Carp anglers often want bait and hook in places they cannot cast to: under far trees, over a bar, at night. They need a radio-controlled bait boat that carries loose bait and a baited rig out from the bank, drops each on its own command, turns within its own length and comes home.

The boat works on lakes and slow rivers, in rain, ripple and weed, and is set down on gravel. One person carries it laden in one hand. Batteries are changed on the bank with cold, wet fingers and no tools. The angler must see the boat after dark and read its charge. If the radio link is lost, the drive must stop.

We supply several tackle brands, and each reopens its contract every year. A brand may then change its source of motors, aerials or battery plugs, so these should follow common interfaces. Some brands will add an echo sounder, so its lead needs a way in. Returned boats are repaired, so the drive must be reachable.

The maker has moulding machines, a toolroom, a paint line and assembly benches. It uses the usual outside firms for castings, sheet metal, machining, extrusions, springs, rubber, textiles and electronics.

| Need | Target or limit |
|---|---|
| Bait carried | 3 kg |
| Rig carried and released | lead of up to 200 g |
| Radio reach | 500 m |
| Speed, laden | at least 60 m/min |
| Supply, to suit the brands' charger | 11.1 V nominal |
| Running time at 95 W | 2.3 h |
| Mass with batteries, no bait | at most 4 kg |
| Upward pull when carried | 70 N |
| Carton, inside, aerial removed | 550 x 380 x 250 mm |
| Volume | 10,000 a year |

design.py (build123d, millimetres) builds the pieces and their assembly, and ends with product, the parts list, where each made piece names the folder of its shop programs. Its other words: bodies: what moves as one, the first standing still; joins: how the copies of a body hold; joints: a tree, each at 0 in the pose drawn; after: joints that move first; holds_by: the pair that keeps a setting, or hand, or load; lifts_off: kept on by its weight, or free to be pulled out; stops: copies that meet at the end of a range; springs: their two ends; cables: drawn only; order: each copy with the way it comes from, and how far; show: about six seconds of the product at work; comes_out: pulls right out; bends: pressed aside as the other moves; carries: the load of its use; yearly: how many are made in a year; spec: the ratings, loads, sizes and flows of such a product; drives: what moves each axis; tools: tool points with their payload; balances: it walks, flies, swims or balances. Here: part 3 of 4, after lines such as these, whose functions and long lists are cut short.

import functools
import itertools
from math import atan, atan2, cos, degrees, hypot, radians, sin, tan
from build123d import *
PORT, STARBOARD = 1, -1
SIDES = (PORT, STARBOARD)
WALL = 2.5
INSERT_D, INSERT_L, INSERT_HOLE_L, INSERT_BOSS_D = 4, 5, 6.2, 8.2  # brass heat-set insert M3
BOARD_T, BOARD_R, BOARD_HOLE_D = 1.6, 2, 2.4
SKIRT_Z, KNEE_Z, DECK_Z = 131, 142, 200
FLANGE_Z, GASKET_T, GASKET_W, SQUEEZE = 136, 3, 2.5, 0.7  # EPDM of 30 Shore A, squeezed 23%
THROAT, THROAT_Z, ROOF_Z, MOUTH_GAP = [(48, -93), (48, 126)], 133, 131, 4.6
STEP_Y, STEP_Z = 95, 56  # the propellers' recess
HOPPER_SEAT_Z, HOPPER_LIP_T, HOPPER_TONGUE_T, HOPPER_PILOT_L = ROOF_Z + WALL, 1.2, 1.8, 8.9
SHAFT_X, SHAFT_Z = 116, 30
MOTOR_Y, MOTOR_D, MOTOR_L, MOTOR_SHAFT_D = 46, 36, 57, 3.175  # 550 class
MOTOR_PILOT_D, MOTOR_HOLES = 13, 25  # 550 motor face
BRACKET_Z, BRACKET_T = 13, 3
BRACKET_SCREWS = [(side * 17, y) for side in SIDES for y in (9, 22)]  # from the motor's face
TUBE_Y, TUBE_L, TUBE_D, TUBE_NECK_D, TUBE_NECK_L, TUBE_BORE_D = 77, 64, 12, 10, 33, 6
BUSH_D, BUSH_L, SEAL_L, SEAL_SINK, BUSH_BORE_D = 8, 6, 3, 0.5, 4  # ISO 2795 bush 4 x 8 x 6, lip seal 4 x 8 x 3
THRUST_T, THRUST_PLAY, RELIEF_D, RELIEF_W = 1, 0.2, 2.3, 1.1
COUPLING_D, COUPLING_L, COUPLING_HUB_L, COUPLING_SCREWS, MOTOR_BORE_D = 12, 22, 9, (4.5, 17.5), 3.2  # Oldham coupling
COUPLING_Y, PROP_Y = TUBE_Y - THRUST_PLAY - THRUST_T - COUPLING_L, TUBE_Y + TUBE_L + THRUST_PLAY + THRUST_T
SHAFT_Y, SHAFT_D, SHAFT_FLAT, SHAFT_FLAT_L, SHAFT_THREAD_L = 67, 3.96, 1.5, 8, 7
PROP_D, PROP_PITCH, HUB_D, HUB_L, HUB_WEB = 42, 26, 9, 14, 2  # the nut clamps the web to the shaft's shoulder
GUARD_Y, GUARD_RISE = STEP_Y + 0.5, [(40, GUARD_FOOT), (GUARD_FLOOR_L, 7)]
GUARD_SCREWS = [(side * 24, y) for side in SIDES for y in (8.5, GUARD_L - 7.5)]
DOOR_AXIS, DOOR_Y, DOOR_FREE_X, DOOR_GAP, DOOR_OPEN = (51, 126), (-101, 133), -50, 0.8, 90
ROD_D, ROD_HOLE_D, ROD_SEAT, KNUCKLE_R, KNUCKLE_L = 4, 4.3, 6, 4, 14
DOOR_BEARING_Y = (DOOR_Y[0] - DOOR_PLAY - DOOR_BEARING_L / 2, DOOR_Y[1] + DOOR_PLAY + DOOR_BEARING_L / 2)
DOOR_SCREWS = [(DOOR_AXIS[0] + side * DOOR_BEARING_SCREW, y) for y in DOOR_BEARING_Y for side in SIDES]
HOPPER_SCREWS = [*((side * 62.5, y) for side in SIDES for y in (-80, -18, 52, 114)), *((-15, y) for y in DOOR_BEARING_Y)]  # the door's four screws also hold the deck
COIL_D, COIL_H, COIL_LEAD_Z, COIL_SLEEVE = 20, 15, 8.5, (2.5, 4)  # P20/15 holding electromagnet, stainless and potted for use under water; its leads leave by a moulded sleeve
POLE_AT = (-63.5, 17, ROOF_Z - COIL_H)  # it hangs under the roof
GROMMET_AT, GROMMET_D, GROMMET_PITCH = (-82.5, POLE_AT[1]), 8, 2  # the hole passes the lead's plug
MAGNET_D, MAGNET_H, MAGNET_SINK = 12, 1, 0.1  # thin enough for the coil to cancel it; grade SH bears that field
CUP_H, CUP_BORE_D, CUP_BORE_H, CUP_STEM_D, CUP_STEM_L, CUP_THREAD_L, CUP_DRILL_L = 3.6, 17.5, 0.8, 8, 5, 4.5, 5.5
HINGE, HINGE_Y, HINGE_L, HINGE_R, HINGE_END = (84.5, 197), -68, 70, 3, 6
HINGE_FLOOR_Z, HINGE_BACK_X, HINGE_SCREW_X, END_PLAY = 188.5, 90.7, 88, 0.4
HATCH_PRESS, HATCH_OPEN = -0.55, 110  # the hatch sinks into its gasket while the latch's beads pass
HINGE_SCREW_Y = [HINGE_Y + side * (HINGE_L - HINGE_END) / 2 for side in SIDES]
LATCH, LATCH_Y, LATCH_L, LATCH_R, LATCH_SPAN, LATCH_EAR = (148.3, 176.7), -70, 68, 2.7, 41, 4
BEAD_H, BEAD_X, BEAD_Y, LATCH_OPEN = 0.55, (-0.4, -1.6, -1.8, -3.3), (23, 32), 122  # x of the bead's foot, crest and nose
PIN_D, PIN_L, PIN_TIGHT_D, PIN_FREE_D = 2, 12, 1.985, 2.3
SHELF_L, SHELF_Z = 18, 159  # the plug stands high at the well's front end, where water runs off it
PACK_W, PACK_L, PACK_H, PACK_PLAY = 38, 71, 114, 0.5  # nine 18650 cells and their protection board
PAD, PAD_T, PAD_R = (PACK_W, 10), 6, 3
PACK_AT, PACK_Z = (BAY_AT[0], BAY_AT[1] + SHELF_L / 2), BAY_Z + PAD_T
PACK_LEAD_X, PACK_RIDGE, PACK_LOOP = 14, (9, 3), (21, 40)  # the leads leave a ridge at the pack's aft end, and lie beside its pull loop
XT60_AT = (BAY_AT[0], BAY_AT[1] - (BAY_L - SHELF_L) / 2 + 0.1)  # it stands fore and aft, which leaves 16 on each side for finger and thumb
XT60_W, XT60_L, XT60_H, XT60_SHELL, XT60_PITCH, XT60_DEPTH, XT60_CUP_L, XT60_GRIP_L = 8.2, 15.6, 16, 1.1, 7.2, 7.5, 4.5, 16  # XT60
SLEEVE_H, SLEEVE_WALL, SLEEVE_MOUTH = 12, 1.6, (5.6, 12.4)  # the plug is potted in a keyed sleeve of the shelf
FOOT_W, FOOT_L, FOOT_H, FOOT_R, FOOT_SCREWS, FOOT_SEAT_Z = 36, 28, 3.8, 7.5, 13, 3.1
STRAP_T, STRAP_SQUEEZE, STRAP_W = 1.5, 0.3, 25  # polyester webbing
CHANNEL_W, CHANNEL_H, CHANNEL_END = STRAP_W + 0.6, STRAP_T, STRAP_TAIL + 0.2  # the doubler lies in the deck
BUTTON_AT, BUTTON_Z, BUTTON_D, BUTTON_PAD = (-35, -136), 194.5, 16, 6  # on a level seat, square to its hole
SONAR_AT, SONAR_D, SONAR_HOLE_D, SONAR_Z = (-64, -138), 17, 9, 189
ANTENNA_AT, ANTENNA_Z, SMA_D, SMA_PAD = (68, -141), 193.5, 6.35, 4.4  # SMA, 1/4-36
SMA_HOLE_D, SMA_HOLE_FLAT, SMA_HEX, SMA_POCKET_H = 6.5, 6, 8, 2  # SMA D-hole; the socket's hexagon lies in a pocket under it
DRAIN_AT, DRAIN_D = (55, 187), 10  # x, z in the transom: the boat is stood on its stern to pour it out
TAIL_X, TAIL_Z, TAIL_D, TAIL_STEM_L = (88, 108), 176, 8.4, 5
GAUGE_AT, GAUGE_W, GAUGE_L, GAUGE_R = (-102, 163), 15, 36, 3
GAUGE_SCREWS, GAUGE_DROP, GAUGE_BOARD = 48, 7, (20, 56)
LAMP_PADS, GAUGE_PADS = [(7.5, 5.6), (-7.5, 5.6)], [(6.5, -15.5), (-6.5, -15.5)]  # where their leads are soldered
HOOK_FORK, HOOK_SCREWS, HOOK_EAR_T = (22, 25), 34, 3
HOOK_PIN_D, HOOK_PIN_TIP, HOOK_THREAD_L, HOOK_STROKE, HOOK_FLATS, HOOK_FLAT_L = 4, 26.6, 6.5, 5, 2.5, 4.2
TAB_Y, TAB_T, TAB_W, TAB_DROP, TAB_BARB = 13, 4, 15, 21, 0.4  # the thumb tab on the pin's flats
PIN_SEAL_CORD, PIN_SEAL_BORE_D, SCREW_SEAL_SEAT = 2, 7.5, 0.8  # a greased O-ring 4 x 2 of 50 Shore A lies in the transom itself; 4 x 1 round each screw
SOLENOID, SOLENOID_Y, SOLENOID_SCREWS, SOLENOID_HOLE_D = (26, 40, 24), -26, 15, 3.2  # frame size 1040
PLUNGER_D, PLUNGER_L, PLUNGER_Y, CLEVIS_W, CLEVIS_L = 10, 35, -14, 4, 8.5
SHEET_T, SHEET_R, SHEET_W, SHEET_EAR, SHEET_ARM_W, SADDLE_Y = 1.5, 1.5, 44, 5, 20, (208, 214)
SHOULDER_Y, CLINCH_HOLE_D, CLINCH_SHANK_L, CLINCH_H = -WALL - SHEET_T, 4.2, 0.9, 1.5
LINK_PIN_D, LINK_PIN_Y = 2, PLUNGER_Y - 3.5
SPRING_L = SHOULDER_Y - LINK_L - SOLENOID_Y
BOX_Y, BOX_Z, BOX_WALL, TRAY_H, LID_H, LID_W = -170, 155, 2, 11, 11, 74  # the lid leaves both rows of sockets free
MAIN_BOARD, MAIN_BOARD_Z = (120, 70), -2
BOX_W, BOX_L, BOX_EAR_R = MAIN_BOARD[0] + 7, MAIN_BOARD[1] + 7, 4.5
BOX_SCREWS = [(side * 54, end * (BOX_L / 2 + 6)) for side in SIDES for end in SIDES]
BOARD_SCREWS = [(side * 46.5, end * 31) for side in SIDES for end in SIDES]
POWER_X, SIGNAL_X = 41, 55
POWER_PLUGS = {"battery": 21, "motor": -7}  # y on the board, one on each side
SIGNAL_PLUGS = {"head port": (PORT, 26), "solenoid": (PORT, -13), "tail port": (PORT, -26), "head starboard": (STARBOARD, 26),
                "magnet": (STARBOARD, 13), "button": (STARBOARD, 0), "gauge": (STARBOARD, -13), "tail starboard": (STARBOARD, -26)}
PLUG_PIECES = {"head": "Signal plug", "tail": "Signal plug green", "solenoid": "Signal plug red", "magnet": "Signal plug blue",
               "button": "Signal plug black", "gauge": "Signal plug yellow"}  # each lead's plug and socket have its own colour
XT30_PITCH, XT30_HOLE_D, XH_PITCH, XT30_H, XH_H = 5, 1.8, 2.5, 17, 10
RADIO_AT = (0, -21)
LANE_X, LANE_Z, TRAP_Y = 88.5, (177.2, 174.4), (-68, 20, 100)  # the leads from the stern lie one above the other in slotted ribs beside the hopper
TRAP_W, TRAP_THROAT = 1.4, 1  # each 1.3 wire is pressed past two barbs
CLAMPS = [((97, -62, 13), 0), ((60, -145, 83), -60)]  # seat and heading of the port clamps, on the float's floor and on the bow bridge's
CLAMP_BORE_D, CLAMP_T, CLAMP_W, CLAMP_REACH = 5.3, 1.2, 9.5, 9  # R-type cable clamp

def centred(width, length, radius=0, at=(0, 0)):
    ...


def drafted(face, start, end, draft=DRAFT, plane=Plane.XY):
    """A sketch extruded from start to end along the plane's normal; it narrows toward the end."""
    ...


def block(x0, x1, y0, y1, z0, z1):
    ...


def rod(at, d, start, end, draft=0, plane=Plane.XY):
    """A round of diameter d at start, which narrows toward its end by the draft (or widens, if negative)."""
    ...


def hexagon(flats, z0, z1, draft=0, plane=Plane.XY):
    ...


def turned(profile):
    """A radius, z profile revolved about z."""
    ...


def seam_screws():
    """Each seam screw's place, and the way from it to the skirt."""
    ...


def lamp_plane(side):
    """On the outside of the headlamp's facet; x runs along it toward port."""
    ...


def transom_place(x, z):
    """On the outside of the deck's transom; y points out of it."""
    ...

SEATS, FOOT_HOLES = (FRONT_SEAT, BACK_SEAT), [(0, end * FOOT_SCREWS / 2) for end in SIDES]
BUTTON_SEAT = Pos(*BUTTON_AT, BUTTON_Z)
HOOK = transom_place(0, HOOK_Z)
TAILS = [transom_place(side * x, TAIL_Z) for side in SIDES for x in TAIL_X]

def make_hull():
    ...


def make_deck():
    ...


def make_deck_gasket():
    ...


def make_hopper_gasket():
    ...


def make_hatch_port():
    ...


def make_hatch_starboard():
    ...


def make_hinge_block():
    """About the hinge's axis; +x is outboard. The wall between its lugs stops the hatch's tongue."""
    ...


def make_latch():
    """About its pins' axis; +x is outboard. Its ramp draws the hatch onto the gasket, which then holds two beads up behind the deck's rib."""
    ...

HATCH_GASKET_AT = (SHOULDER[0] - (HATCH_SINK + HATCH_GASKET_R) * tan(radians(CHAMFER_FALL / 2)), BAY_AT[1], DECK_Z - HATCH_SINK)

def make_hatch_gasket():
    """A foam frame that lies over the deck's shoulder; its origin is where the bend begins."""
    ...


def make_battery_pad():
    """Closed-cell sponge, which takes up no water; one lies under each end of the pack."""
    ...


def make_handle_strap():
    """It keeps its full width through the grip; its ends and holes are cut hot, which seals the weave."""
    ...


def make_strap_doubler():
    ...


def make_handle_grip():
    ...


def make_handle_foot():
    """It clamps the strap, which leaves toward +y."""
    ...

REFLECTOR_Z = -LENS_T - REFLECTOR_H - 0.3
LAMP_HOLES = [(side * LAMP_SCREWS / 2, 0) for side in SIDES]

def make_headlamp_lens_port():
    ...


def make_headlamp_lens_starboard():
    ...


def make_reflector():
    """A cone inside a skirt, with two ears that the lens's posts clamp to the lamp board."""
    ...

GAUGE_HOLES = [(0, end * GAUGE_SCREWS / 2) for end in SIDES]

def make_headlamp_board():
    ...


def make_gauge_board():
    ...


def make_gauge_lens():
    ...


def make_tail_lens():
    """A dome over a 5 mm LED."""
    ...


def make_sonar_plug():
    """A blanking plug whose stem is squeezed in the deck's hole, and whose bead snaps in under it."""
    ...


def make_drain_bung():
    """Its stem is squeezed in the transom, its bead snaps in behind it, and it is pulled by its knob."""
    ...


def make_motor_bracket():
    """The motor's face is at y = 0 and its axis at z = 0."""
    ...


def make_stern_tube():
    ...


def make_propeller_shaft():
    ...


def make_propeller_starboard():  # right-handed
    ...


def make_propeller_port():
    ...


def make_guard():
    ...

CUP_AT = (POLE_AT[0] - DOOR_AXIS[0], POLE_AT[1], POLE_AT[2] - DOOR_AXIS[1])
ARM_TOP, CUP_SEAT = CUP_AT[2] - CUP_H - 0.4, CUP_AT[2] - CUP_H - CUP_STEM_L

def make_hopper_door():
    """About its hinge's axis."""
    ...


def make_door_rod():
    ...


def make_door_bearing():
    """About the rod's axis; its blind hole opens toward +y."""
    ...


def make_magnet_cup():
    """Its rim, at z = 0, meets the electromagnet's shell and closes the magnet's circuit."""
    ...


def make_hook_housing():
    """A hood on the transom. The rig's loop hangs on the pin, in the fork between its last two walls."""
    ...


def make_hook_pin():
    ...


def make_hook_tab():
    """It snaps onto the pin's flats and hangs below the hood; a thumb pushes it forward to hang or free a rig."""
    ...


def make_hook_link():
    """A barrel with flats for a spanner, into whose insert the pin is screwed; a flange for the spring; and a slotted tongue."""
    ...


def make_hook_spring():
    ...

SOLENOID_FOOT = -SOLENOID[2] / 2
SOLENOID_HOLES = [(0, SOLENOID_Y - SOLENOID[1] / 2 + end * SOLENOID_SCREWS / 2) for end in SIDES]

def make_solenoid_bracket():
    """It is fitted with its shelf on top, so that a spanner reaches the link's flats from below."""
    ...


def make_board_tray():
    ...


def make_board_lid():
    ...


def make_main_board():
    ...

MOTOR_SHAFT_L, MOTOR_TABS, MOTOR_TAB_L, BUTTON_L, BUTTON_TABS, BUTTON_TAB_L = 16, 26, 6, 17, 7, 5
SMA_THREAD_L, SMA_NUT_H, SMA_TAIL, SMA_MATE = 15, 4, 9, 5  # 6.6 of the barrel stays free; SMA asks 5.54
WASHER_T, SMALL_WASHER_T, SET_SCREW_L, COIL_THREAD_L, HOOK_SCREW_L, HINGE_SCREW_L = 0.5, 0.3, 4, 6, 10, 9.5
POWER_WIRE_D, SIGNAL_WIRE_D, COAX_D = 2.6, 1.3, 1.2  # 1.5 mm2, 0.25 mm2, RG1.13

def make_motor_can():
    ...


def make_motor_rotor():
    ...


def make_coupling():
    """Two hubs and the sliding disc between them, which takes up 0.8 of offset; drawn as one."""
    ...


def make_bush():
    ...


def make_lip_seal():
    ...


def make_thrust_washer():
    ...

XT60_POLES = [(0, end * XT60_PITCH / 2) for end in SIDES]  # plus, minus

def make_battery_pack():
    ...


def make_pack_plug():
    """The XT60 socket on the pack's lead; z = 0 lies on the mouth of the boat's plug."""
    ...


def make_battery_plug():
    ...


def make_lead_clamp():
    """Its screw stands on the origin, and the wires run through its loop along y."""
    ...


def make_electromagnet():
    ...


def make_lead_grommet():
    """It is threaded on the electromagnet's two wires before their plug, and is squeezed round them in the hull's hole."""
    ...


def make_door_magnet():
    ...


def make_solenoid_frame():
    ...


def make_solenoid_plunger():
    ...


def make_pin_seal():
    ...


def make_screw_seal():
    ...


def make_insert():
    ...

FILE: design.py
def make_button():
    with BuildPart() as button:
        add(turned([(0, 3.8), (5.5, 4), (6.6, 4.6), (8.3, 4.6), (9.4, 3.6), (9.5, 0), (BUTTON_D / 2, 0), (BUTTON_D / 2, -BUTTON_L), (0, -BUTTON_L)]))
        add([block(side * BUTTON_TABS / 2 - 0.25, side * BUTTON_TABS / 2 + 0.25, -1.4, 1.4, -BUTTON_L, -BUTTON_L - BUTTON_TAB_L) for side in SIDES])
    return button.part


def make_button_nut():
    with BuildPart() as nut:
        add(hexagon(18, 0, -3))
        Hole(BUTTON_D / 2)
    return nut.part


def make_antenna_socket():
    with BuildPart() as socket:
        add([hexagon(SMA_HEX, 0, -2.5), rod((0, 0), SMA_D, 0, SMA_THREAD_L), rod((0, 0), 3.5, 0, -SMA_TAIL)])
        add(block(SMA_HOLE_FLAT - SMA_HOLE_D / 2 - 0.05, SMA_D, -SMA_D, SMA_D, 0, SMA_THREAD_L), mode=Mode.SUBTRACT)
    return socket.part


def make_antenna_nut():
    with BuildPart() as nut:
        add([rod((0, 0), 10, 0, 0.8), hexagon(SMA_HEX, 0.8, 2.8), rod((0, 0), SMA_HEX, 2.8, SMA_NUT_H)])
        Hole(SMA_D / 2)
    return nut.part


def make_antenna():
    with BuildPart() as antenna:
        add(turned([(0, 0), (4.8, 0), (5.3, 1), (5.3, 9.6), (5, 10), (5.3, 10.4), (5.3, 18), (5.6, 19), (5.6, 21), (5, 24), (4.8, 43), (5.6, 46), (5.6, 57), (4, 61),
                    (3.7, 100.5), (3.3, 101), (3.9, 101.7), (3.9, 110), (3.2, 112), (1.7, 113), (0, 113.3)]))
        add(rod((0, 0), SMA_D, 0, SMA_MATE), mode=Mode.SUBTRACT)
    return antenna.part


def make_tail_led():
    with BuildPart() as led:
        add([rod((0, 0), 5.8, 0, 1), rod((0, 0), 5, 1, 6.1), Pos(0, 0, 6.1) * Solid.make_sphere(2.5, angle1=0), block(-1.5, 1.5, -0.25, 0.25, -4, 0)])
    return led.part


def make_power_plug():
    with BuildPart() as plug:
        add([drafted(centred(5.2, 10.2, 1), 0, XT30_H - 3, 0), *(rod((0, end * XT30_PITCH / 2), 3.4, XT30_H - 3, XT30_H) for end in SIDES)])
        add([rod((0, end * XT30_PITCH / 2), XT30_HOLE_D - 0.3, 0, -3) for end in SIDES])
    return plug.part


def make_signal_plug():
    with BuildPart() as plug:
        add([block(-2.9, 2.9, -3.7, 3.7, 0, 7), block(-2, 2, -3.2, 3.2, 7, XH_H)])
    return plug.part


def make_radio_module():
    with BuildPart() as module:
        add([block(-9, 9, -6, 6, 0, 1), block(-8, -2.5, -5, 5, 1, 2.6), rod((0, 0), 2.6, 1, 3.5)])
    return module.part


def tapping_screw(d, length, head, height):
    with BuildPart() as screw:
        add(turned([(0, -length), (0.1 * d, -length), (d / 2, 0.8 * d - length), (d / 2, 0), (head / 2, 0), (head / 2, 0.58 * height), (0.33 * head, height), (0, height)]))
        add([drafted(centred(*size), height, 0.4 * height, 0) for size in ((0.5 * head, 0.12 * head), (0.12 * head, 0.5 * head))], mode=Mode.SUBTRACT)
    return screw.part


def make_shell_screw():
    return tapping_screw(2.9, 13, 5.5, 2.4)


def make_mount_screw():
    return tapping_screw(2.9, 9.5, 5.5, 2.4)


def make_board_screw():
    return tapping_screw(2.2, 6.5, 4.2, 1.8)


def make_lamp_screw():
    return tapping_screw(2.2, 9.5, 4.2, 1.8)


def button_screw(length):
    with BuildPart() as screw:
        add(turned([(0, -length), (1.15, -length), (1.5, 0.36 - length), (1.5, 0), (2.85, 0), (2.85, 0.25), (2.6, 0.66), (1.3, 1.65), (0, 1.65)]))
        add(hexagon(2, 1.65, 0.6), mode=Mode.SUBTRACT)
    return screw.part


def make_handle_screw():
    return button_screw(10)


def make_motor_screw():
    return button_screw(6)


def make_solenoid_screw():
    return button_screw(5)


def make_electromagnet_screw():
    return button_screw(8)


def sealing_screw(screw, washer_d, washer_t):
    """A screw with a nylon washer captive under its head; it bears on z = 0."""
    with BuildPart() as sems:
        add([Pos(0, 0, washer_t) * screw, rod((0, 0), washer_d, 0, washer_t)])
    return sems.part


def make_hook_screw():
    return sealing_screw(button_screw(HOOK_SCREW_L), 7, WASHER_T)


def make_hinge_screw():
    return sealing_screw(tapping_screw(2.2, HINGE_SCREW_L, 4.2, 1.8), 5, SMALL_WASHER_T)


def make_set_screw():
    with BuildPart() as screw:
        add(turned([(0, -SET_SCREW_L), (1.15, -SET_SCREW_L), (1.5, 0.36 - SET_SCREW_L), (1.5, 0), (0, 0)]))
        add(hexagon(1.5, 0, -1.6), mode=Mode.SUBTRACT)
    return screw.part


def make_lock_nut():
    with BuildPart() as nut:
        add([hexagon(5.5, 0, 2.4), rod((0, 0), 5.2, 2.4, 4, 14)])
        Hole(1.5)
    return nut.part


def make_clinch_nut():
    with BuildPart() as nut:
        add([rod((0, 0), CLINCH_HOLE_D, -CLINCH_SHANK_L, 0), rod((0, 0), 6.3, 0, CLINCH_H)])
        Hole(1.5)
    return nut.part


def make_dowel(d=PIN_D, length=PIN_L):
    with BuildPart() as dowel:
        add(rod((0, 0), d, 0, length))
        chamfer(dowel.edges().filter_by(GeomType.CIRCLE), 0.2)
    return dowel.part


def make_link_pin():
    return make_dowel(LINK_PIN_D, PLUNGER_D)


# Where the copies stand

FLIP, AFT, FORWARD, ABOUT = Rot(180, 0, 0), Rot(-90, 0, 0), Rot(90, 0, 0), Rot(0, 0, 180)
BOX = Pos(0, BOX_Y, BOX_Z) * FLIP
SOLENOID_SEAT = HOOK * Rot(0, 180, 0)
BOARD_TOP = BOX * Pos(0, 0, MAIN_BOARD_Z + BOARD_T)
DOOR = Pos(DOOR_AXIS[0], 0, DOOR_AXIS[1])
GAUGE_BOARD_Z = DECK_Z - WALL - GAUGE_DROP - BOARD_T


def on_shaft(side, y):
    """On a shaft's axis, with z aft and y up."""
    return Plane((side * SHAFT_X, y, SHAFT_Z), x_dir=(-1, 0, 0), z_dir=(0, 1, 0)).location


def outboard(side, x, y, z):
    """With x pointing outboard on that side."""
    return Pos(side * x, y, z) * Rot(0, 0, 90 - 90 * side)


def on_shelf(side, z=0):
    """On the ledge of a battery plug's sleeve."""
    return Pos(side * XT60_AT[0], XT60_AT[1], SHELF_Z - SLEEVE_H + z)


def clamp_seats(side):
    return [Pos(side * x, y, z) * Rot(0, 0, 90 - side * (90 - heading)) for (x, y, z), heading in CLAMPS]


def in_well(side):
    return Pos(side * PACK_AT[0], PACK_AT[1], PACK_Z)


def sockets(kind):
    return [BOARD_TOP * Pos(side * SIGNAL_X, y) for name, (side, y) in SIGNAL_PLUGS.items() if name.startswith(kind)]


def pins(axis, middle, length):
    return [Pos(side * axis[0], middle + end * length / 2, axis[1]) * Rot(90 * end, 0, 0) for side in SIDES for end in SIDES]

if __name__ == "__main__":
    hinge_block, latch, hatch_gasket, battery_pad, handle_foot = make_hinge_block(), make_latch(), make_hatch_gasket(), make_battery_pad(), make_handle_foot()
    reflector, headlamp_board, tail_lens, tail_led, guard = make_reflector(), make_headlamp_board(), make_tail_lens(), make_tail_led(), make_guard()
    motor_bracket, coupling, stern_tube, propeller_shaft, door_bearing = make_motor_bracket(), make_coupling(), make_stern_tube(), make_propeller_shaft(), make_door_bearing()
    motor_can, motor_rotor, bush, lip_seal, thrust_washer = make_motor_can(), make_motor_rotor(), make_bush(), make_lip_seal(), make_thrust_washer()
    battery_pack, pack_plug, battery_plug, power_plug, signal_plug = make_battery_pack(), make_pack_plug(), make_battery_plug(), make_power_plug(), make_signal_plug()
    shell_screw, mount_screw, board_screw, lamp_screw = make_shell_screw(), make_mount_screw(), make_board_screw(), make_lamp_screw()
    handle_screw, motor_screw, solenoid_screw, set_screw = make_handle_screw(), make_motor_screw(), make_solenoid_screw(), make_set_screw()
    lock_nut, insert, clinch_nut, hook_screw, hinge_screw = make_lock_nut(), make_insert(), make_clinch_nut(), make_hook_screw(), make_hinge_screw()
    dowel, screw_seal, lead_clamp, strap_doubler = make_dowel(), make_screw_seal(), make_lead_clamp(), make_strap_doubler()
    lamps = [lamp_plane(side).location for side in SIDES]
    assembly = Compound(children=[
        Location() * make_hull(),  # Hull-1
        Location() * make_deck(),  # Deck-1
        Pos(0, 0, FLANGE_Z) * make_deck_gasket(),  # Deck gasket-1
        Pos(0, 0, HOPPER_SEAT_Z) * make_hopper_gasket(),  # Hopper gasket-1
        *[Pos(*at, FLANGE_Z - WALL) * FLIP * mount_screw for at, _ in seam_screws()],  # Seam screw
        *[Pos(*at, ROOF_Z) * FLIP * mount_screw for at in HOPPER_SCREWS],  # Hopper screw
        Location() * make_hatch_port(),  # Hatch port-1
        Location() * make_hatch_starboard(),  # Hatch starboard-1
        *[outboard(side, HINGE[0], HINGE_Y, HINGE[1]) * hinge_block for side in SIDES],  # Hinge block
        *[place * dowel for place in pins(HINGE, HINGE_Y, HINGE_L)],  # Hinge pin
        *[Pos(side * HINGE_SCREW_X, y, HINGE_FLOOR_Z - WALL) * FLIP * hinge_screw for side in SIDES for y in HINGE_SCREW_Y],  # Hinge screw
        *[outboard(side, LATCH[0], LATCH_Y, LATCH[1]) * latch for side in SIDES],  # Latch
        *[place * dowel for place in pins(LATCH, LATCH_Y, LATCH_SPAN)],  # Latch pin
        *[outboard(side, *HATCH_GASKET_AT) * hatch_gasket for side in SIDES],  # Hatch gasket
        *[in_well(side) * Pos(0, end * (PACK_L - PAD[1]) / 2, -PAD_T) * battery_pad for side in SIDES for end in SIDES],  # Battery pad
        *[in_well(side) * battery_pack for side in SIDES],  # Battery pack
        *[on_shelf(side, XT60_H) * pack_plug for side in SIDES],  # Pack plug
        *[on_shelf(side) * battery_plug for side in SIDES],  # Battery plug
        Location() * make_handle_strap(),  # Handle strap-1
        *[seat.location * Pos(0, 0, -STRAP_T) * strap_doubler for seat in SEATS],  # Strap doubler
        Location() * make_handle_grip(),  # Handle grip-1
        *[seat.location * handle_foot for seat in SEATS],  # Handle foot
        *[seat.location * Pos(*at, FOOT_SEAT_Z) * handle_screw for seat in SEATS for at in FOOT_HOLES],  # Handle screw
        *[seat.location * Pos(*at, -CHANNEL_H) * insert for seat in SEATS for at in FOOT_HOLES],  # Handle insert
        lamps[0] * make_headlamp_lens_port(),  # Headlamp lens port-1
        lamps[1] * make_headlamp_lens_starboard(),  # Headlamp lens starboard-1
        *[lamp * Pos(0, 0, REFLECTOR_Z) * reflector for lamp in lamps],  # Reflector
        *[lamp * Pos(0, 0, REFLECTOR_Z - BOARD_T) * headlamp_board for lamp in lamps],  # Headlamp board
        *[lamp * Pos(*at, REFLECTOR_Z - BOARD_T) * FLIP * lamp_screw for lamp in lamps for at in LAMP_HOLES],  # Lamp screw
        *[place * AFT * tail_lens for place in TAILS],  # Tail lens
        *[place * AFT * Pos(0, 0, -TAIL_STEM_L - 1) * tail_led for place in TAILS],  # Tail LED
        Pos(*GAUGE_AT, DECK_Z) * make_gauge_lens(),  # Gauge lens-1
        Pos(*GAUGE_AT, GAUGE_BOARD_Z) * make_gauge_board(),  # Gauge board-1
        *[Pos(*GAUGE_AT, GAUGE_BOARD_Z) * Pos(*at) * FLIP * board_screw for at in GAUGE_HOLES],  # Gauge screw
        Pos(*SONAR_AT, SONAR_Z) * make_sonar_plug(),  # Sonar plug-1
        transom_place(*DRAIN_AT) * AFT * make_drain_bung(),  # Drain bung-1
        BUTTON_SEAT * make_button(),  # Main switch-1
        BUTTON_SEAT * Pos(0, 0, -BUTTON_PAD) * make_button_nut(),  # Switch nut-1
        Pos(*ANTENNA_AT, ANTENNA_Z - SMA_PAD) * make_antenna_socket(),  # Antenna socket-1
        Pos(*ANTENNA_AT, ANTENNA_Z) * make_antenna_nut(),  # Antenna nut-1
        Pos(*ANTENNA_AT, ANTENNA_Z - SMA_PAD + SMA_THREAD_L - SMA_MATE) * make_antenna(),  # Antenna-1
        *[on_shaft(side, MOTOR_Y) * motor_can for side in SIDES],  # Motor can
        *[on_shaft(side, MOTOR_Y) * motor_rotor for side in SIDES],  # Motor rotor
        *[Pos(side * SHAFT_X, MOTOR_Y, SHAFT_Z) * motor_bracket for side in SIDES],  # Motor bracket
        *[on_shaft(side, MOTOR_Y + BRACKET_T - 0.3) * Pos(0, end * MOTOR_HOLES / 2) * motor_screw for side in SIDES for end in SIDES],  # Motor screw
        *[Pos(side * SHAFT_X + x, MOTOR_Y + y, BRACKET_Z + BRACKET_T) * mount_screw for side in SIDES for x, y in BRACKET_SCREWS],  # Bracket screw
        *[on_shaft(side, COUPLING_Y) * coupling for side in SIDES],  # Coupling
        *[Pos(side * SHAFT_X, COUPLING_Y + y, SHAFT_Z + flat + SET_SCREW_L) * set_screw for side in SIDES for y, flat in zip(COUPLING_SCREWS, (1.2, SHAFT_FLAT))],  # Set screw
        *[on_shaft(side, TUBE_Y) * stern_tube for side in SIDES],  # Stern tube
        *[on_shaft(side, y) * bush for side in SIDES for y in (TUBE_Y, TUBE_Y + TUBE_L - SEAL_SINK - SEAL_L - BUSH_L)],  # Bush
        *[on_shaft(side, TUBE_Y + TUBE_L - SEAL_SINK - SEAL_L) * lip_seal for side in SIDES],  # Lip seal
        *[on_shaft(side, SHAFT_Y) * propeller_shaft for side in SIDES],  # Propeller shaft
        *[on_shaft(side, y) * thrust_washer for side in SIDES for y in (COUPLING_Y + COUPLING_L, PROP_Y - THRUST_T)],  # Thrust washer
        on_shaft(PORT, PROP_Y) * make_propeller_port(),  # Propeller port-1
        on_shaft(STARBOARD, PROP_Y) * make_propeller_starboard(),  # Propeller starboard-1
        *[on_shaft(side, PROP_Y + HUB_L) * lock_nut for side in SIDES],  # Propeller nut
        *[Pos(side * SHAFT_X, GUARD_Y) * guard for side in SIDES],  # Guard
        *[Pos(side * SHAFT_X + x, GUARD_Y + y, STEP_Z - WALL) * FLIP * mount_screw for side in SIDES for x, y in GUARD_SCREWS],  # Guard screw
        DOOR * make_hopper_door(),  # Hopper door-1
        Pos(*POLE_AT) * make_magnet_cup(),  # Magnet cup-1
        Pos(*POLE_AT) * Pos(0, 0, -MAGNET_H - MAGNET_SINK) * make_door_magnet(),  # Door magnet-1
        DOOR * Pos(*CUP_AT[:2], CUP_SEAT - WALL) * FLIP * motor_screw,  # Cup screw-1
        DOOR * Pos(0, DOOR_Y[0] - ROD_SEAT) * AFT * make_door_rod(),  # Door rod-1
        *[DOOR * Pos(0, y) * turn * door_bearing for y, turn in zip(DOOR_BEARING_Y, (Location(), ABOUT))],  # Door bearing
        *[Pos(*at, ROOF_Z - WALL) * FLIP * shell_screw for at in DOOR_SCREWS],  # Door screw
        Pos(*POLE_AT) * make_electromagnet(),  # Electromagnet-1
        Pos(*POLE_AT[:2], HOPPER_SEAT_Z) * make_electromagnet_screw(),  # Electromagnet screw-1
        Pos(*GROMMET_AT, ROOF_Z) * make_lead_grommet(),  # Lead grommet-1
        *[seat * lead_clamp for side in SIDES for seat in clamp_seats(side)],  # Lead clamp
        *[seat * Pos(0, 0, 2 * CLAMP_T) * mount_screw for side in SIDES for seat in clamp_seats(side)],  # Clamp screw
        HOOK * make_hook_housing(),  # Hook housing-1
        HOOK * Pos(0, SHOULDER_Y - HOOK_THREAD_L) * AFT * make_hook_pin(),  # Hook pin-1
        HOOK * Pos(0, TAB_Y) * make_hook_tab(),  # Hook tab-1
        HOOK * make_hook_link(),  # Hook link-1
        HOOK * Pos(0, SHOULDER_Y) * AFT * insert,  # Link insert-1
        HOOK * Pos(0, LINK_PIN_Y, -PLUNGER_D / 2) * make_link_pin(),  # Link pin-1
        HOOK * Pos(0, -WALL / 2) * AFT * make_pin_seal(),  # Pin seal-1
        *[HOOK * Pos(side * HOOK_SCREWS / 2, SCREW_SEAL_SEAT / 2) * AFT * screw_seal for side in SIDES],  # Screw seal
        HOOK * Pos(0, SOLENOID_Y) * AFT * make_hook_spring(),  # Hook spring-1
        SOLENOID_SEAT * make_solenoid_bracket(),  # Solenoid bracket-1
        SOLENOID_SEAT * make_solenoid_frame(),  # Solenoid frame-1
        HOOK * make_solenoid_plunger(),  # Solenoid plunger-1
        *[SOLENOID_SEAT * Pos(*at, SOLENOID_FOOT - SHEET_T) * FLIP * solenoid_screw for at in SOLENOID_HOLES],  # Solenoid screw
        *[HOOK * Pos(side * HOOK_SCREWS / 2, HOOK_EAR_T) * AFT * hook_screw for side in SIDES],  # Hook screw
        *[HOOK * Pos(side * HOOK_SCREWS / 2, SHOULDER_Y) * FORWARD * clinch_nut for side in SIDES],  # Hook nut
        BOX * make_board_tray(),  # Board tray-1
        BOX * Pos(0, 0, MAIN_BOARD_Z) * make_main_board(),  # Main board-1
        *[BOARD_TOP * Pos(*at) * board_screw for at in BOARD_SCREWS],  # Board screw
        *[BOARD_TOP * Pos(side * POWER_X, y) * power_plug for y in POWER_PLUGS.values() for side in SIDES],  # Power plug
        *[place * signal_plug for place in sockets("head")],  # Signal plug
        *[place * signal_plug for place in sockets("tail")],  # Signal plug green
        *[place * signal_plug for place in sockets("solenoid")],  # Signal plug red
        *[place * signal_plug for place in sockets("magnet")],  # Signal plug blue
        *[place * signal_plug for place in sockets("button")],  # Signal plug black
        *[place * signal_plug for place in sockets("gauge")],  # Signal plug yellow
        BOARD_TOP * Pos(*RADIO_AT) * make_radio_module(),  # Radio module-1
        BOX * Pos(0, 0, BOX_WALL) * make_board_lid(),  # Board lid-1
        *[BOX * Pos(*at, 2 * BOX_WALL) * shell_screw for at in BOX_SCREWS],  # Housing screw
    ])


# The harness

SIGNAL_Z, POWER_Z, OVER_TRAY_Z = 138, 126, 167.5  # the leads run under the board and rise into their plugs
# The three leads that come from the hull are clamped along the floats' floors. Their only slack lies ahead of the last clamp, in the bow bridge,
# 30 below both seals, and lets the deck lift 140 while they are plugged
SLACK = [(16, -186, 99), (50, -180, 101), (80, -163, 103)]


def spot(place, *point):
    return (place * Pos(*point)).position


def way(place, *direction):
    return spot(place, *direction) - place.position


def wire(corners, d, colour, body="boat"):
    """A wire along straight runs between corners, with bends of a little over three diameters."""
    corners = [Vector(c) for c in corners]
    runs = [(b - a).normalized() for a, b in zip(corners, corners[1:])]
    through = [(corners[0], runs[0])]
    for corner, before, after in zip(corners[1:], runs, runs[1:]):
        cut = max(3.4 * d * tan(radians(before.get_angle(after)) / 2), d)
        through += [(corner - before * cut, before), (corner + after * cut, after)]
    through.append((corners[-1], runs[-1]))
    return {"d": d, "finish": f"{colour} plastic", "through": [[body, [round(v, 2) for v in p], [round(v, 3) for v in t]] for p, t in through]}


def beside(route, away):
    """A route moved sideways by a vector that stands square to its first run and turns with it."""
    route, away, moved = [Vector(p) for p in route], Vector(away), []
    runs = [(b - a).normalized() for a, b in zip(route, route[1:])]
    for corner, before, after in zip(route, [runs[0], *runs], [*runs, runs[-1]]):
        away -= before * (away.dot(before + after) / before.dot(before + after))
        moved.append(corner + away)
        away -= after * away.dot(after)
    return moved


def lead(terminals, moves, held, route, plug, pitch, top, d):
    """A red and a black wire from a part's two terminals: by the moves, side by side through their holders, and by the route up into a plug on the main board."""
    wires = []
    for terminal, k, colour in zip(terminals, SIDES, ("red", "black")):
        apart, end = Vector(1, 1, 1) * (0.55 * d * k), spot(BOARD_TOP, plug[0], plug[1] + k * pitch / 2, top)
        under, in_holders = Vector(end.X, end.Y, route[-1][2] + apart.Z), beside(held[0], Vector(held[1]) * k) if held else []
        wires.append(wire([*itertools.accumulate(map(Vector, moves), initial=terminal), *in_holders, *(Vector(p) + apart for p in route), under, end], d, colour))
    return wires


def power_lead(name, side, terminals, moves, route, held=None):
    """The XT30's plus is its second pin."""
    y = POWER_PLUGS[name]
    return lead(terminals, moves, held, [*route, (side * 70, BOX_Y - y, POWER_Z)], (side * POWER_X, y), -XT30_PITCH, XT30_H, POWER_WIRE_D)


def signal_lead(name, terminals, moves, route, held=None):
    side, y = SIGNAL_PLUGS[name]
    return lead(terminals, moves, held, [*route, (side * 74, BOX_Y - y, SIGNAL_Z)], (side * SIGNAL_X, y), XH_PITCH, XH_H, SIGNAL_WIRE_D)


def in_traps(side, z, aft, front):
    return [(side * LANE_X, aft, z), (side * LANE_X, front, z)], (0, 0, TRAP_W / 2)


def through_clamps(side):
    """Forward along the float's floor, up its bow, inboard over the bridge, and round the slack."""
    (floor, bridge), loop = clamp_seats(side), lambda seat, y: spot(seat, -CLAMP_REACH, side * y, CLAMP_BORE_D / 2 + CLAMP_T)
    return [loop(floor, 14), loop(floor, -20), loop(bridge, 37), loop(bridge, -52), *((side * x, y, z) for x, y, z in SLACK)]


def harness():
    cables, (upper, lower) = [], LANE_Z
    for side, name, tails in zip(SIDES, ("port", "starboard"), (TAILS[:2], TAILS[2:])):
        for k, at, colour in zip(SIDES, XT60_POLES, ("red", "black")):
            on_pack = [spot(in_well(side), k * PACK_LEAD_X, y, PACK_H + POWER_WIRE_D / 2) for y in (PACK_L / 2 - PACK_RIDGE[0], -16)]
            end = spot(on_shelf(side, XT60_H), *at, XT60_GRIP_L)
            cables.append(wire([*on_pack, (end.X + k * 8, on_pack[1].Y - 14, end.Z + 10), end + Vector(0, 0, 10), end], POWER_WIRE_D, colour, f"{name} pack"))
        cups = [spot(on_shelf(side), *at, -XT60_CUP_L) for at in XT60_POLES]
        cables += power_lead("battery", side, cups, [(0, 0, POWER_Z - cups[0].Z)], [(side * 95, -104, POWER_Z), (side * 88, -140, POWER_Z)])
        tabs = [Vector(side * SHAFT_X + k * MOTOR_TABS / 2, MOTOR_Y - MOTOR_L - MOTOR_TAB_L, SHAFT_Z) for k in SIDES]
        cables += power_lead("motor", side, tabs, [(0, -8, 0)], [], (through_clamps(side), (POWER_WIRE_D / 2, 0, 0)))
        lamp = lamp_plane(side).location
        cables += signal_lead(f"head {name}", [spot(lamp, x, y, REFLECTOR_Z - BOARD_T) for x, y in LAMP_PADS], [way(lamp, 0, 0, -9)], [])
        legs = [[spot(place, side * k * 1.27, -TAIL_STEM_L - 5, 0) for k in SIDES] for place in tails]
        cables.append(wire([legs[0][0], legs[0][0] + Vector(0, -7, 0), legs[1][1] + Vector(0, -7, 0), legs[1][1]], SIGNAL_WIRE_D, "green"))
        cables += signal_lead(f"tail {name}", [legs[1][0], legs[0][1]], [(0, -14, 0)], [], in_traps(side, lower, 175, -120))
    coil = [spot(HOOK, SOLENOID[0] / 2 - 1.5, SOLENOID_Y - SOLENOID[1] + 9, k * 1.5) for k in SIDES]
    cables += signal_lead("solenoid", coil, [(15, 0, 0), (43, -1, 3)], [], in_traps(PORT, upper, 145, -135))
    coil = [Vector(POLE_AT) + Vector(-COIL_D / 2 - COIL_SLEEVE[0], k * GROMMET_PITCH / 2, COIL_LEAD_Z) for k in SIDES]
    cables += signal_lead("magnet", coil, [(GROMMET_AT[0] - coil[0].X, 0, 0), (0, 0, 18), (-2.5, -23, 0), (0, -4, -112)], [], (through_clamps(STARBOARD), (0, 0, 1.5 * SIGNAL_WIRE_D)))
    pads = [Vector(*GAUGE_AT, GAUGE_BOARD_Z) + Vector(*at) for at in GAUGE_PADS]
    cables += signal_lead("gauge", pads, [(0, 0, upper - GAUGE_BOARD_Z)], [], in_traps(STARBOARD, upper, 120, -135))
    tabs = [spot(BUTTON_SEAT, k * BUTTON_TABS / 2, 0, -BUTTON_L - BUTTON_TAB_L) for k in SIDES]
    cables += signal_lead("button", tabs, [(0, 0, OVER_TRAY_Z - tabs[0].Z)], [(-38, -160, OVER_TRAY_Z), (-74, BOX_Y, OVER_TRAY_Z)])
    tail, radio = Vector(*ANTENNA_AT, ANTENNA_Z - SMA_PAD - SMA_TAIL), spot(BOARD_TOP, *RADIO_AT, 3.5)
    behind, over, under = BOX_Y + BOX_L / 2 + 7, tail.Z - 8, radio.Z - 5
    return cables + [wire([tail, (tail.X, tail.Y, over), (radio.X, tail.Y, over), (radio.X, behind, over), (radio.X, behind, under), (radio.X, radio.Y, under), radio], COAX_D, "grey")]


def copies(name, *numbers):
    return [f"{name}-{n}" for n in numbers]


def first(name, count):
    return copies(name, *range(1, count + 1))


def put(names, direction=None, travel=30):
    step = {"put": [names] if isinstance(names, str) else names}
    return step | {"from": [round(v, 4) for v in direction], "travel": travel} if direction else step


def by_path(names, *moves):
    return put(names) | {"path": [[round(v, 3) for v in move] for move in moves]}


UP, DOWN, ASTERN, AHEAD = (0, 0, 1), (0, 0, -1), (0, 1, 0), (0, -1, 0)
NAMES = {1: "port", 2: "starboard"}
HOOK_OUT = way(HOOK, 0, 1, 0)


def shaft_line_steps(n):
    odd, even = 2 * n - 1, 2 * n
    return [
        {"group": f"tube {n}", "steps": [put(f"Stern tube-{n}"), put(f"Bush-{odd}", AHEAD, 10), put(f"Bush-{even}", ASTERN, 12), put(f"Lip seal-{n}", ASTERN, 6)]},
        put(f"@tube {n}", ASTERN, 170),
        {"group": f"shaft {n}", "steps": [put(f"Propeller shaft-{n}"), put(f"Propeller {NAMES[n]}-1", ASTERN, 25), put(f"Propeller nut-{n}", ASTERN, 10), put(f"Thrust washer-{even}", AHEAD, 80)]},
        put(f"@shaft {n}", ASTERN, 180),
        by_path(f"Thrust washer-{odd}", (0, -14, 0), (0, 0, 130)),
        by_path(f"Coupling-{n}", (0, -14, 0), (0, 0, 130)),
        {"group": f"motor {n}", "steps": [put([f"Motor can-{n}", f"Motor rotor-{n}"]), put(f"Motor bracket-{n}", ASTERN, 20), put(copies("Motor screw", odd, even), ASTERN, 30)]},
        by_path(f"@motor {n}", (0, -10, 0), (0, 0, 140)),
        put(copies("Bracket screw", *range(4 * n - 3, 4 * n + 1)), UP, 135),
        put(copies("Set screw", odd, even), UP, 120),
    ]


def deck_side_steps(n):
    side, odd, even = SIDES[n - 1], 2 * n - 1, 2 * n
    inward = -lamp_plane(side).z_dir
    return [
        {"group": f"lamp {n}", "steps": [put(f"Headlamp lens {NAMES[n]}-1"), put(f"Reflector-{n}", inward, 14), put(f"Headlamp board-{n}", inward, 10), put(copies("Lamp screw", odd, even), inward, 14)]},
        by_path(f"@lamp {n}", inward * 14, (0, 0, -110)),
        put(f"Battery plug-{n}", UP, 70),
        put(copies("Battery pad", odd, even), UP, 150),
        put(f"Hatch gasket-{n}", UP, 30),
        put([f"Battery pack-{n}", f"Pack plug-{n}"], UP, 145),
        {"group": f"hatch {n}", "steps": [put(f"Hatch {NAMES[n]}-1"), put(f"Hinge block-{n}", DOWN, 15), put(f"Hinge pin-{odd}", ASTERN, 45), put(f"Hinge pin-{even}", AHEAD, 30)]},
        put(f"@hatch {n}", UP, 45),
        put(copies("Hinge screw", odd, even), DOWN, 140),
        by_path(f"Latch-{n}", (0, 0, -BEAD_H - 0.2), (side * 25, 0, 0)),
        *[by_path(f"Latch pin-{k}", (0, end * (PIN_L + 0.5), 0), (side * 25, 0, 0)) for k, end in zip((odd, even), SIDES)],
    ]


def made(folder, material, finish, **more):
    return {"folder": folder, "material": material, "finish": finish, **more}


def thread(male, d, pitch, start, end):
    return {"male": male, "d": d, "pitch": pitch, "from": list(start), "to": list(end)}


def stainless(name):
    return {"bought": name, "finish": "stainless steel"}


DECK_PAINT, BLACK = "#3b3c41 paint", "black plastic"
MOTOR = "brushed DC motor, 550 class, with its own cooling fan, 12 V 45 W, 700 rpm/V, 10 A peak"
PULL_SOLENOID = "open-frame pull solenoid 1040 with a coned 10 mm clevis plunger, 12 V 32 W pulsed, 4.5 ohm, 10 N at 5 mm"
PACK = "lithium-ion pack 11.1 V 10 Ah, 3S3P of 3.35 Ah cells, with protection board, balancer, thermistor, pull loop and a 90 mm lead to an XT60 socket"
SIGNAL_PLUG_COPIES = [copy for kind, piece in PLUG_PIECES.items() for copy in first(piece, len(sockets(kind)))]
KNURLED_PIN = stainless(f"knurled hinge pin {PIN_D} x {PIN_L}, hardened") | {"material": "stainless steel 420", "grams": 0.3}

product = {
    "name": "Twin-hull radio-controlled bait boat",
    "yearly": 10000,
    "pieces": {
        "Hull": made("hull", "ABS", "#2b2b2f plastic"),
        "Deck": made("deck", "ABS", DECK_PAINT),
        "Deck gasket": made("deck_gasket", "rubber EPDM", "black rubber"),
        "Hopper gasket": made("hopper_gasket", "foam", "black rubber"),
        "Hatch port": made("hatch_port", "ABS", DECK_PAINT),
        "Hatch starboard": made("hatch_starboard", "ABS", DECK_PAINT),
        "Hinge block": made("hinge_block", "PA6-GF30", BLACK),
        "Latch": made("latch", "ABS", DECK_PAINT),
        "Hatch gasket": made("hatch_gasket", "foam", "black rubber"),
        "Battery pad": made("battery_pad", "foam", "black rubber"),
        "Handle strap": made("handle_strap", "fabric", "#1c1c20 plastic"),
        "Strap doubler": made("strap_doubler", "fabric", "#1c1c20 plastic"),
        "Handle grip": made("handle_grip", "rubber EPDM", "black rubber"),
        "Handle foot": made("handle_foot", "PA6-GF30", BLACK),
        "Headlamp lens port": made("headlamp_lens_port", "PC", "white plastic"),
        "Headlamp lens starboard": made("headlamp_lens_starboard", "PC", "white plastic"),
        "Reflector": made("reflector", "ABS", "chrome"),
        "Headlamp board": made("headlamp_board", "FR4", "white"),
        "Tail lens": made("tail_lens", "PC", "clear"),
        "Gauge lens": made("gauge_lens", "PC", "white plastic"),
        "Gauge board": made("gauge_board", "FR4", "green"),
        "Sonar plug": made("sonar_plug", "rubber EPDM", "#35363a rubber"),
        "Drain bung": made("drain_bung", "rubber EPDM", "black rubber"),
        "Motor bracket": made("motor_bracket", "PA6-GF30", BLACK),
        "Stern tube": made("stern_tube", "brass C360", "brass"),
        "Propeller shaft": made("propeller_shaft", "stainless steel 303", "stainless steel"),
        "Propeller port": made("propeller_port", "PA6-GF30", BLACK),
        "Propeller starboard": made("propeller_starboard", "PA6-GF30", BLACK),
        "Guard": made("guard", "PP", BLACK),
        "Hopper door": made("hopper_door", "ABS", BLACK),
        "Magnet cup": made("magnet_cup", "stainless steel 430", "stainless steel", threads=[thread(False, 3, 0.5, (0, 0, -CUP_H - CUP_STEM_L), (0, 0, CUP_THREAD_L - CUP_H - CUP_STEM_L))]),
        "Door rod": made("door_rod", "stainless steel 304", "stainless steel"),
        "Door bearing": made("door_bearing", "acetal (POM)", BLACK),
        "Hook housing": made("hook_housing", "PA6-GF30", "#35363a plastic"),
        "Hook pin": made("hook_pin", "stainless steel 303", "stainless steel"),
        "Hook tab": made("hook_tab", "acetal (POM)", BLACK),
        "Hook link": made("hook_link", "PA6-GF30", BLACK),
        "Hook spring": made("hook_spring", "stainless steel 304", "stainless steel"),
        "Solenoid bracket": made("solenoid_bracket", "stainless steel 304", "stainless steel"),
        "Board tray": made("board_tray", "ABS", BLACK),
        "Board lid": made("board_lid", "ABS", BLACK),
        "Main board": made("main_board", "FR4", "green"),
        "Motor can": {"bought": MOTOR, "finish": "zinc steel", "material": "steel", "grams": 155,
                      "threads": [thread(False, 3, 0.5, (0, end * MOTOR_HOLES / 2, 0), (0, end * MOTOR_HOLES / 2, -5)) for end in SIDES]},
        "Motor rotor": {"bought": MOTOR, "finish": "steel", "material": "steel", "grams": 70},
        "Coupling": {"bought": "Oldham coupling 12 x 22, bores 3.2 and 4, 0.5 N m, for 0.8 mm of offset", "finish": "aluminium", "material": "aluminium", "grams": 5,
                     "threads": [thread(False, 3, 0.5, (0, COUPLING_D / 2, z), (0, 1.5, z)) for z in COUPLING_SCREWS]},
        "Bush": {"bought": "sintered bronze bush ISO 2795 4 x 8 x 6", "finish": "bronze", "material": "sintered bronze", "grams": 1.5},
        "Lip seal": {"bought": "rotary lip seal 4 x 8 x 3 NBR", "finish": "black rubber", "material": "rubber NBR", "grams": 0.2},
        "Thrust washer": {"bought": "large nylon washer ISO 7093 M4, 12 x 1", "finish": "white plastic", "material": "PA6", "grams": 0.1},
        "Battery pack": {"bought": PACK, "finish": "blue plastic", "material": "PVC", "grams": 486},
        "Pack plug": {"bought": PACK, "finish": "yellow plastic", "material": "PA6", "grams": 4},
        "Battery plug": {"bought": "XT60 keyed two-pole plug 30 A", "finish": "yellow plastic", "material": "PA6", "grams": 3.5},
        "Electromagnet": {"bought": "sealed holding electromagnet P20/15, IP68, with shell and core of ferritic stainless steel, a potted copper coil of 6 ohm and a moulded lead outlet, 12 V 24 W pulsed",
                          "finish": "stainless steel", "material": "stainless steel 430", "grams": 26,
                          "threads": [thread(False, 3, 0.5, (0, 0, COIL_H), (0, 0, COIL_H - COIL_THREAD_L))]},
        "Lead grommet": {"bought": "sealing grommet for two 1.3 mm wires, 8 mm hole, EPDM", "finish": "black rubber", "material": "rubber EPDM", "grams": 0.4},
        "Door magnet": {"bought": f"neodymium disc magnet {MAGNET_D} x {MAGNET_H}, grade N42SH, epoxy-coated", "finish": "black paint", "material": "neodymium", "grams": 0.85},
        "Solenoid frame": {"bought": PULL_SOLENOID, "finish": "zinc steel", "material": "steel", "grams": 100,
                           "threads": [thread(False, 3, 0.5, (*at, SOLENOID_FOOT), (*at, SOLENOID_FOOT + 4.2)) for at in SOLENOID_HOLES]},
        "Solenoid plunger": {"bought": PULL_SOLENOID, "finish": "nickel", "material": "steel", "grams": 17},
        "Link pin": stainless(f"ISO2338 {LINK_PIN_D}x{PLUNGER_D}"),
        "Link insert": {"bought": f"INSERT M3x{INSERT_L}"},
        "Pin seal": {"bought": f"ORING {HOOK_PIN_D}x{PIN_SEAL_CORD}"},
        "Screw seal": {"bought": "ORING 4x1"},
        "Lead clamp": {"bought": f"nylon R-type cable clamp {CLAMP_BORE_D}", "finish": "white plastic", "material": "PA6", "grams": 0.6},
        "Main switch": {"bought": "latching push button switch 16 mm with its panel O-ring, IP67, 12 V 3 A", "finish": "white plastic", "material": "PC", "grams": 9,
                        "threads": [thread(True, BUTTON_D, 1, (0, 0, 0), (0, 0, -12))]},
        "Switch nut": {"bought": "panel nut M16 x 1", "finish": "nickel", "material": "brass", "grams": 2, "threads": [thread(False, BUTTON_D, 1, (0, 0, 0), (0, 0, -3))]},

        "Antenna socket": {"bought": f"SMA bulkhead socket 1/4-36 with a {SMA_THREAD_L} mm barrel, a flat and an O-ring", "finish": "gold", "material": "brass", "grams": 3,
                           "threads": [thread(True, SMA_D, 0.706, (0, 0, 0), (0, 0, SMA_THREAD_L))]},
        "Antenna nut": {"bought": "SMA panel nut 1/4-36 with collar", "finish": "gold", "material": "brass", "grams": 1, "threads": [thread(False, SMA_D, 0.706, (0, 0, 0), (0, 0, SMA_NUT_H))]},
        "Antenna": {"bought": "flexible whip antenna 2.4 GHz 3 dBi, SMA", "finish": "black rubber", "material": "TPE", "grams": 12, "threads": [thread(False, SMA_D, 0.706, (0, 0, 0), (0, 0, SMA_MATE))]},
        "Tail LED": {"bought": "LED 5", "finish": "green plastic"},
        "Power plug": {"bought": "XT30 board socket with its keyed plug, 15 A", "finish": "yellow plastic", "material": "PA6", "grams": 2},
        **{piece: {"bought": f"JST XH 2-way header with its keyed plug, 3 A, {colour}", "finish": f"{colour} plastic", "material": "PA6", "grams": 0.5}
           for piece in PLUG_PIECES.values() for colour in [piece.removeprefix("Signal plug").strip() or "white"]},
        "Radio module": {"bought": "2.4 GHz radio module with amplifier and U.FL socket, 3.3 V 0.4 W", "finish": "blue plastic", "material": "FR4", "grams": 2},
        "Seam screw": stainless("TAPPING 2.9x9.5"),
        "Hopper screw": stainless("TAPPING 2.9x9.5"),
        "Housing screw": stainless("TAPPING 2.9x13"),
        "Bracket screw": stainless("TAPPING 2.9x9.5"),
        "Guard screw": stainless("TAPPING 2.9x9.5"),
        "Door screw": stainless("TAPPING 2.9x13"),
        "Clamp screw": stainless("TAPPING 2.9x9.5"),
        "Hinge screw": stainless(f"pan-head tapping screw 2.2 x {HINGE_SCREW_L} with a captive nylon sealing washer")
        | {"material": "stainless steel", "grams": 0.35, "threads": [thread(True, 2.2, -1, (0, 0, 0), (0, 0, SMALL_WASHER_T - HINGE_SCREW_L))]},
        "Gauge screw": stainless("TAPPING 2.2x6.5"),
        "Board screw": stainless("TAPPING 2.2x6.5"),
        "Lamp screw": stainless("TAPPING 2.2x9.5"),
        "Hook screw": stainless(f"button head screw M3 x {HOOK_SCREW_L} with a captive nylon sealing washer")
        | {"material": "stainless steel", "grams": 0.8, "threads": [thread(True, 3, 0.5, (0, 0, 0), (0, 0, WASHER_T - HOOK_SCREW_L))]},
        "Handle screw": stainless("ISO7380 M3x10"),
        "Motor screw": stainless("ISO7380 M3x6"),
        "Electromagnet screw": stainless("ISO7380 M3x8"),
        "Cup screw": stainless("ISO7380 M3x6"),
        "Solenoid screw": stainless("ISO7380 M3x5"),
        "Set screw": stainless("ISO4026 M3x4"),
        "Handle insert": {"bought": f"INSERT M3x{INSERT_L}"},
        "Hook nut": stainless("self-clinching nut M3 for stainless sheet of 1 mm or more, to HRB 90, precipitation-hardened")
        | {"material": "stainless steel A286", "grams": 0.3, "threads": [thread(False, 3, 0.5, (0, 0, CLINCH_H), (0, 0, -CLINCH_SHANK_L))]},
        "Propeller nut": stainless("ISO10511 M3"),
        "Hinge pin": KNURLED_PIN,
        "Latch pin": KNURLED_PIN,
    },
    "bodies": {
        "boat": ["Hull-1", "Deck-1"],
        **{f"{name} shaft": [f"Motor rotor-{n}", f"Coupling-{n}", f"Propeller shaft-{n}", f"Propeller {name}-1", f"Propeller nut-{n}",
                             *copies("Set screw", 2 * n - 1, 2 * n), *copies("Thrust washer", 2 * n - 1, 2 * n)] for n, name in NAMES.items()},
        "door": ["Hopper door-1", "Magnet cup-1", "Door magnet-1", "Cup screw-1"],
        "hook pin": ["Solenoid plunger-1", "Link pin-1", "Hook link-1", "Link insert-1", "Hook pin-1", "Hook tab-1"],
        **{f"{name} hatch": [f"Hatch {name}-1", *copies("Latch pin", 2 * n - 1, 2 * n)] for n, name in NAMES.items()},
        **{f"{name} latch": [f"Latch-{n}"] for n, name in NAMES.items()},
        **{f"{name} pack": [f"Battery pack-{n}", f"Pack plug-{n}"] for n, name in NAMES.items()},
    },
    "joins": [
        *[join for n, name in NAMES.items() for join in (
            [f"Stern tube-{n}", "Hull-1", "glue"], [f"Lip seal-{n}", f"Stern tube-{n}", "press"], [f"Headlamp lens {name}-1", "Deck-1", "glue"],
            [f"Hatch gasket-{n}", "Deck-1", "glue"], [f"Battery plug-{n}", "Deck-1", "glue"],
            [f"Hook nut-{n}", "Solenoid bracket-1", "press"])],
        *[join for n, name in NAMES.items() for k in (2 * n - 1, 2 * n) for join in (
            [f"Bush-{k}", f"Stern tube-{n}", "press"], [f"Hinge pin-{k}", f"Hinge block-{n}", "press"], [f"Latch pin-{k}", f"Hatch {name}-1", "press"],
            [f"Tail lens-{k}", "Deck-1", "glue"], [f"Tail LED-{k}", f"Tail lens-{k}", "glue"], [f"Battery pad-{k}", "Deck-1", "glue"], [f"Handle insert-{k}", "Deck-1", "press"])],
        *[[plug, "Main board-1", "solder"] for plug in (*first("Power plug", 4), *SIGNAL_PLUG_COPIES, "Radio module-1")],
        ["Door magnet-1", "Magnet cup-1", "glue"], ["Gauge lens-1", "Deck-1", "glue"], ["Deck gasket-1", "Hull-1", "glue"],
        ["Sonar plug-1", "Deck-1", "snap"], ["Drain bung-1", "Deck-1", "snap"], ["Lead grommet-1", "Hull-1", "snap"], ["Hook tab-1", "Hook pin-1", "snap"],
        ["Handle grip-1", "Handle strap-1", "overmould"], *[[doubler, "Handle strap-1", "sew"] for doubler in first("Strap doubler", 2)],
        ["Link insert-1", "Hook link-1", "press"], ["Link pin-1", "Solenoid plunger-1", "press"], ["Hook link-1", "Link pin-1", "linked"],
    ],
    "joints": [
        *[{"name": f"{name} propeller", "type": "hinge", "on": "boat", "moves": f"{name} shaft", "at": [side * SHAFT_X, PROP_Y, SHAFT_Z], "axis": [0, side, 0]}
          for side, name in zip(SIDES, NAMES.values())],
        {"name": "door", "type": "hinge", "on": "boat", "moves": "door", "at": [DOOR_AXIS[0], POLE_AT[1], DOOR_AXIS[1]], "axis": [0, -1, 0], "range": [0, DOOR_OPEN],
         "holds_by": ["Door magnet-1", "Electromagnet-1"]},
        {"name": "hook release", "type": "slide", "on": "boat", "moves": "hook pin", "at": list(HOOK.position), "axis": list(-HOOK_OUT), "range": [0, HOOK_STROKE]},
        *[joint for n, (side, name) in enumerate(zip(SIDES, NAMES.values()), 1) for joint in (
            {"name": f"{name} hatch", "type": "hinge", "on": "boat", "moves": f"{name} hatch", "at": [side * HINGE[0], HINGE_Y, HINGE[1]], "axis": [0, -side, 0],
             "range": [HATCH_PRESS, HATCH_OPEN], "after": {f"{name} latch": 60}, "holds_by": "hand"},
            {"name": f"{name} latch", "type": "hinge", "on": f"{name} hatch", "moves": f"{name} latch", "at": [side * LATCH[0], LATCH_Y, LATCH[1]], "axis": [0, -side, 0],
             "range": [0, LATCH_OPEN], "after": {f"{name} hatch": HATCH_PRESS}, "holds_by": [f"Latch-{n}", "Deck-1"]},
            {"name": f"{name} pack", "type": "slide", "on": "boat", "moves": f"{name} pack", "at": list(in_well(side).position), "axis": list(UP),
             "range": [0, DECK_Z - PACK_Z], "after": {f"{name} latch": 60, f"{name} hatch": HATCH_OPEN}, "comes_out": True, "lifts_off": True})],
    ],
    "stops": [
        {"joint": "door", "at": 0, "between": ["Magnet cup-1", "Electromagnet-1"]},
        {"joint": "door", "at": DOOR_OPEN, "between": ["Hopper door-1", "Hull-1"]},
        *[stop for n, name in NAMES.items() for stop in ({"joint": f"{name} hatch", "at": HATCH_OPEN, "between": [f"Hatch {name}-1", f"Hinge block-{n}"]},
                                                         {"joint": f"{name} latch", "at": LATCH_OPEN, "between": [f"Latch-{n}", f"Hatch {name}-1"]})],
        {"joint": "hook release", "at": 0, "between": ["Hook link-1", "Solenoid bracket-1"]},
        {"joint": "hook release", "at": HOOK_STROKE, "between": ["Solenoid plunger-1", "Solenoid frame-1"]},
    ],
    "bends": [[f"Hatch gasket-{n}", f"Hatch {name}-1"] for n, name in NAMES.items()],
    "springs": [{"copy": "Hook spring-1", "from": ["boat", list(spot(HOOK, 0, SOLENOID_Y, 0))], "to": ["hook pin", list(spot(HOOK, 0, SOLENOID_Y + SPRING_L, 0))]}],
    # Each motor gives 0.0136 N m an ampere: 4 A at full speed, 10 A at the software's limit; it turns the propeller directly at 7000 rpm.
    # Behind its fuse the solenoid pulls 6.8 N across its open 5 mm on a flat pack and 9.7 N at 12 V, against 3.1 N of spring and 1.3 N of seal, and more as it closes.
    "drives": [
        *[{"joint": f"{name} propeller", "by": [f"Motor can-{n}", f"Motor rotor-{n}"], "rated": 0.045, "peak": 0.125, "speed": 42000} for n, name in NAMES.items()],
        {"joint": "door", "by": ["Electromagnet-1", "Door magnet-1"], "rated": 5, "peak": 5, "speed": 300},
        {"joint": "hook release", "by": ["Solenoid frame-1", "Solenoid plunger-1"], "rated": 6.8, "peak": 9.7, "speed": 100},
    ],
    # 3 kg is the load that door and floats are rated for; the hopper takes 2.5 litres level, which is 1.5 to 2 kg of loose boilies or pellets
    "tools": [{"on": "Hopper door-1", "at": [0, POLE_AT[1], ROOF_Z], "payload_kg": 3}],
    "balances": True,  # it floats: 4.1 litres empty; 7.1 loaded, level at z = 127, under the hopper's floor; 8.1 below the seam's gasket and 8.7 below its coaming
    "carries": [{"on": ["Hopper door-1"], "newtons": 30}],
    # Rails: two packs of 11.1 V (12.6 V full), each through its XT60, a 1.5 mm2 lead, a 15 A fuse and an ideal diode, feed the battery rail, 20 A at most;
    #   neither pack can charge the other, an empty well's plug is dead, and a reversed pack is blocked.
    #   The main switch, which is also the stop button, turns on the two transistors (1 milliohm together) that feed the 12 V drive rail; off, it cuts every drive.
    #   A step-down converter makes 3.3 V at 0.2 A from that rail for the microcontroller, the gyroscope and the radio.
    # Each motor: two half bridges with gate drivers, current sense and a thermistor, 10 A peak, by an XT30 plug and a 1.5 mm2 lead.
    #   They are chopped synchronously by a timer's complementary outputs: stalled at 10 A, no transistor loses more than 1 W.
    # Electromagnet (2.1 A for 0.3 s) and hook solenoid (2.8 A for 1 s): a low-side transistor and a diode each, by XH plugs and 0.25 mm2 leads.
    #   Their resettable fuses hold 0.75 and 1.1 A: they pass the pulses, and trip within seconds on a coil that is left on.
    # Headlamps (50 mA each, through 165 ohms on the board) and battery gauge: behind a 0.5 A resettable fuse, by XH plugs. Tail LEDs (two in series on each side): through 510 ohms on the board.
    #   One low-side transistor switches all lamps.
    # Antenna: coaxial lead from the radio module to the SMA socket.
    "cables": harness(),
    "order": [
        put("Hull-1"),
        *shaft_line_steps(1),
        *shaft_line_steps(2),
        put("Electromagnet-1", DOWN, 135),
        put("Electromagnet screw-1", UP, 15),
        put("Lead grommet-1", DOWN, 140),
        put(first("Lead clamp", 4), UP, 135),
        put(first("Clamp screw", 4), UP, 135),
        put("Hopper gasket-1", UP, 20),
        put("Deck gasket-1", UP, 20),
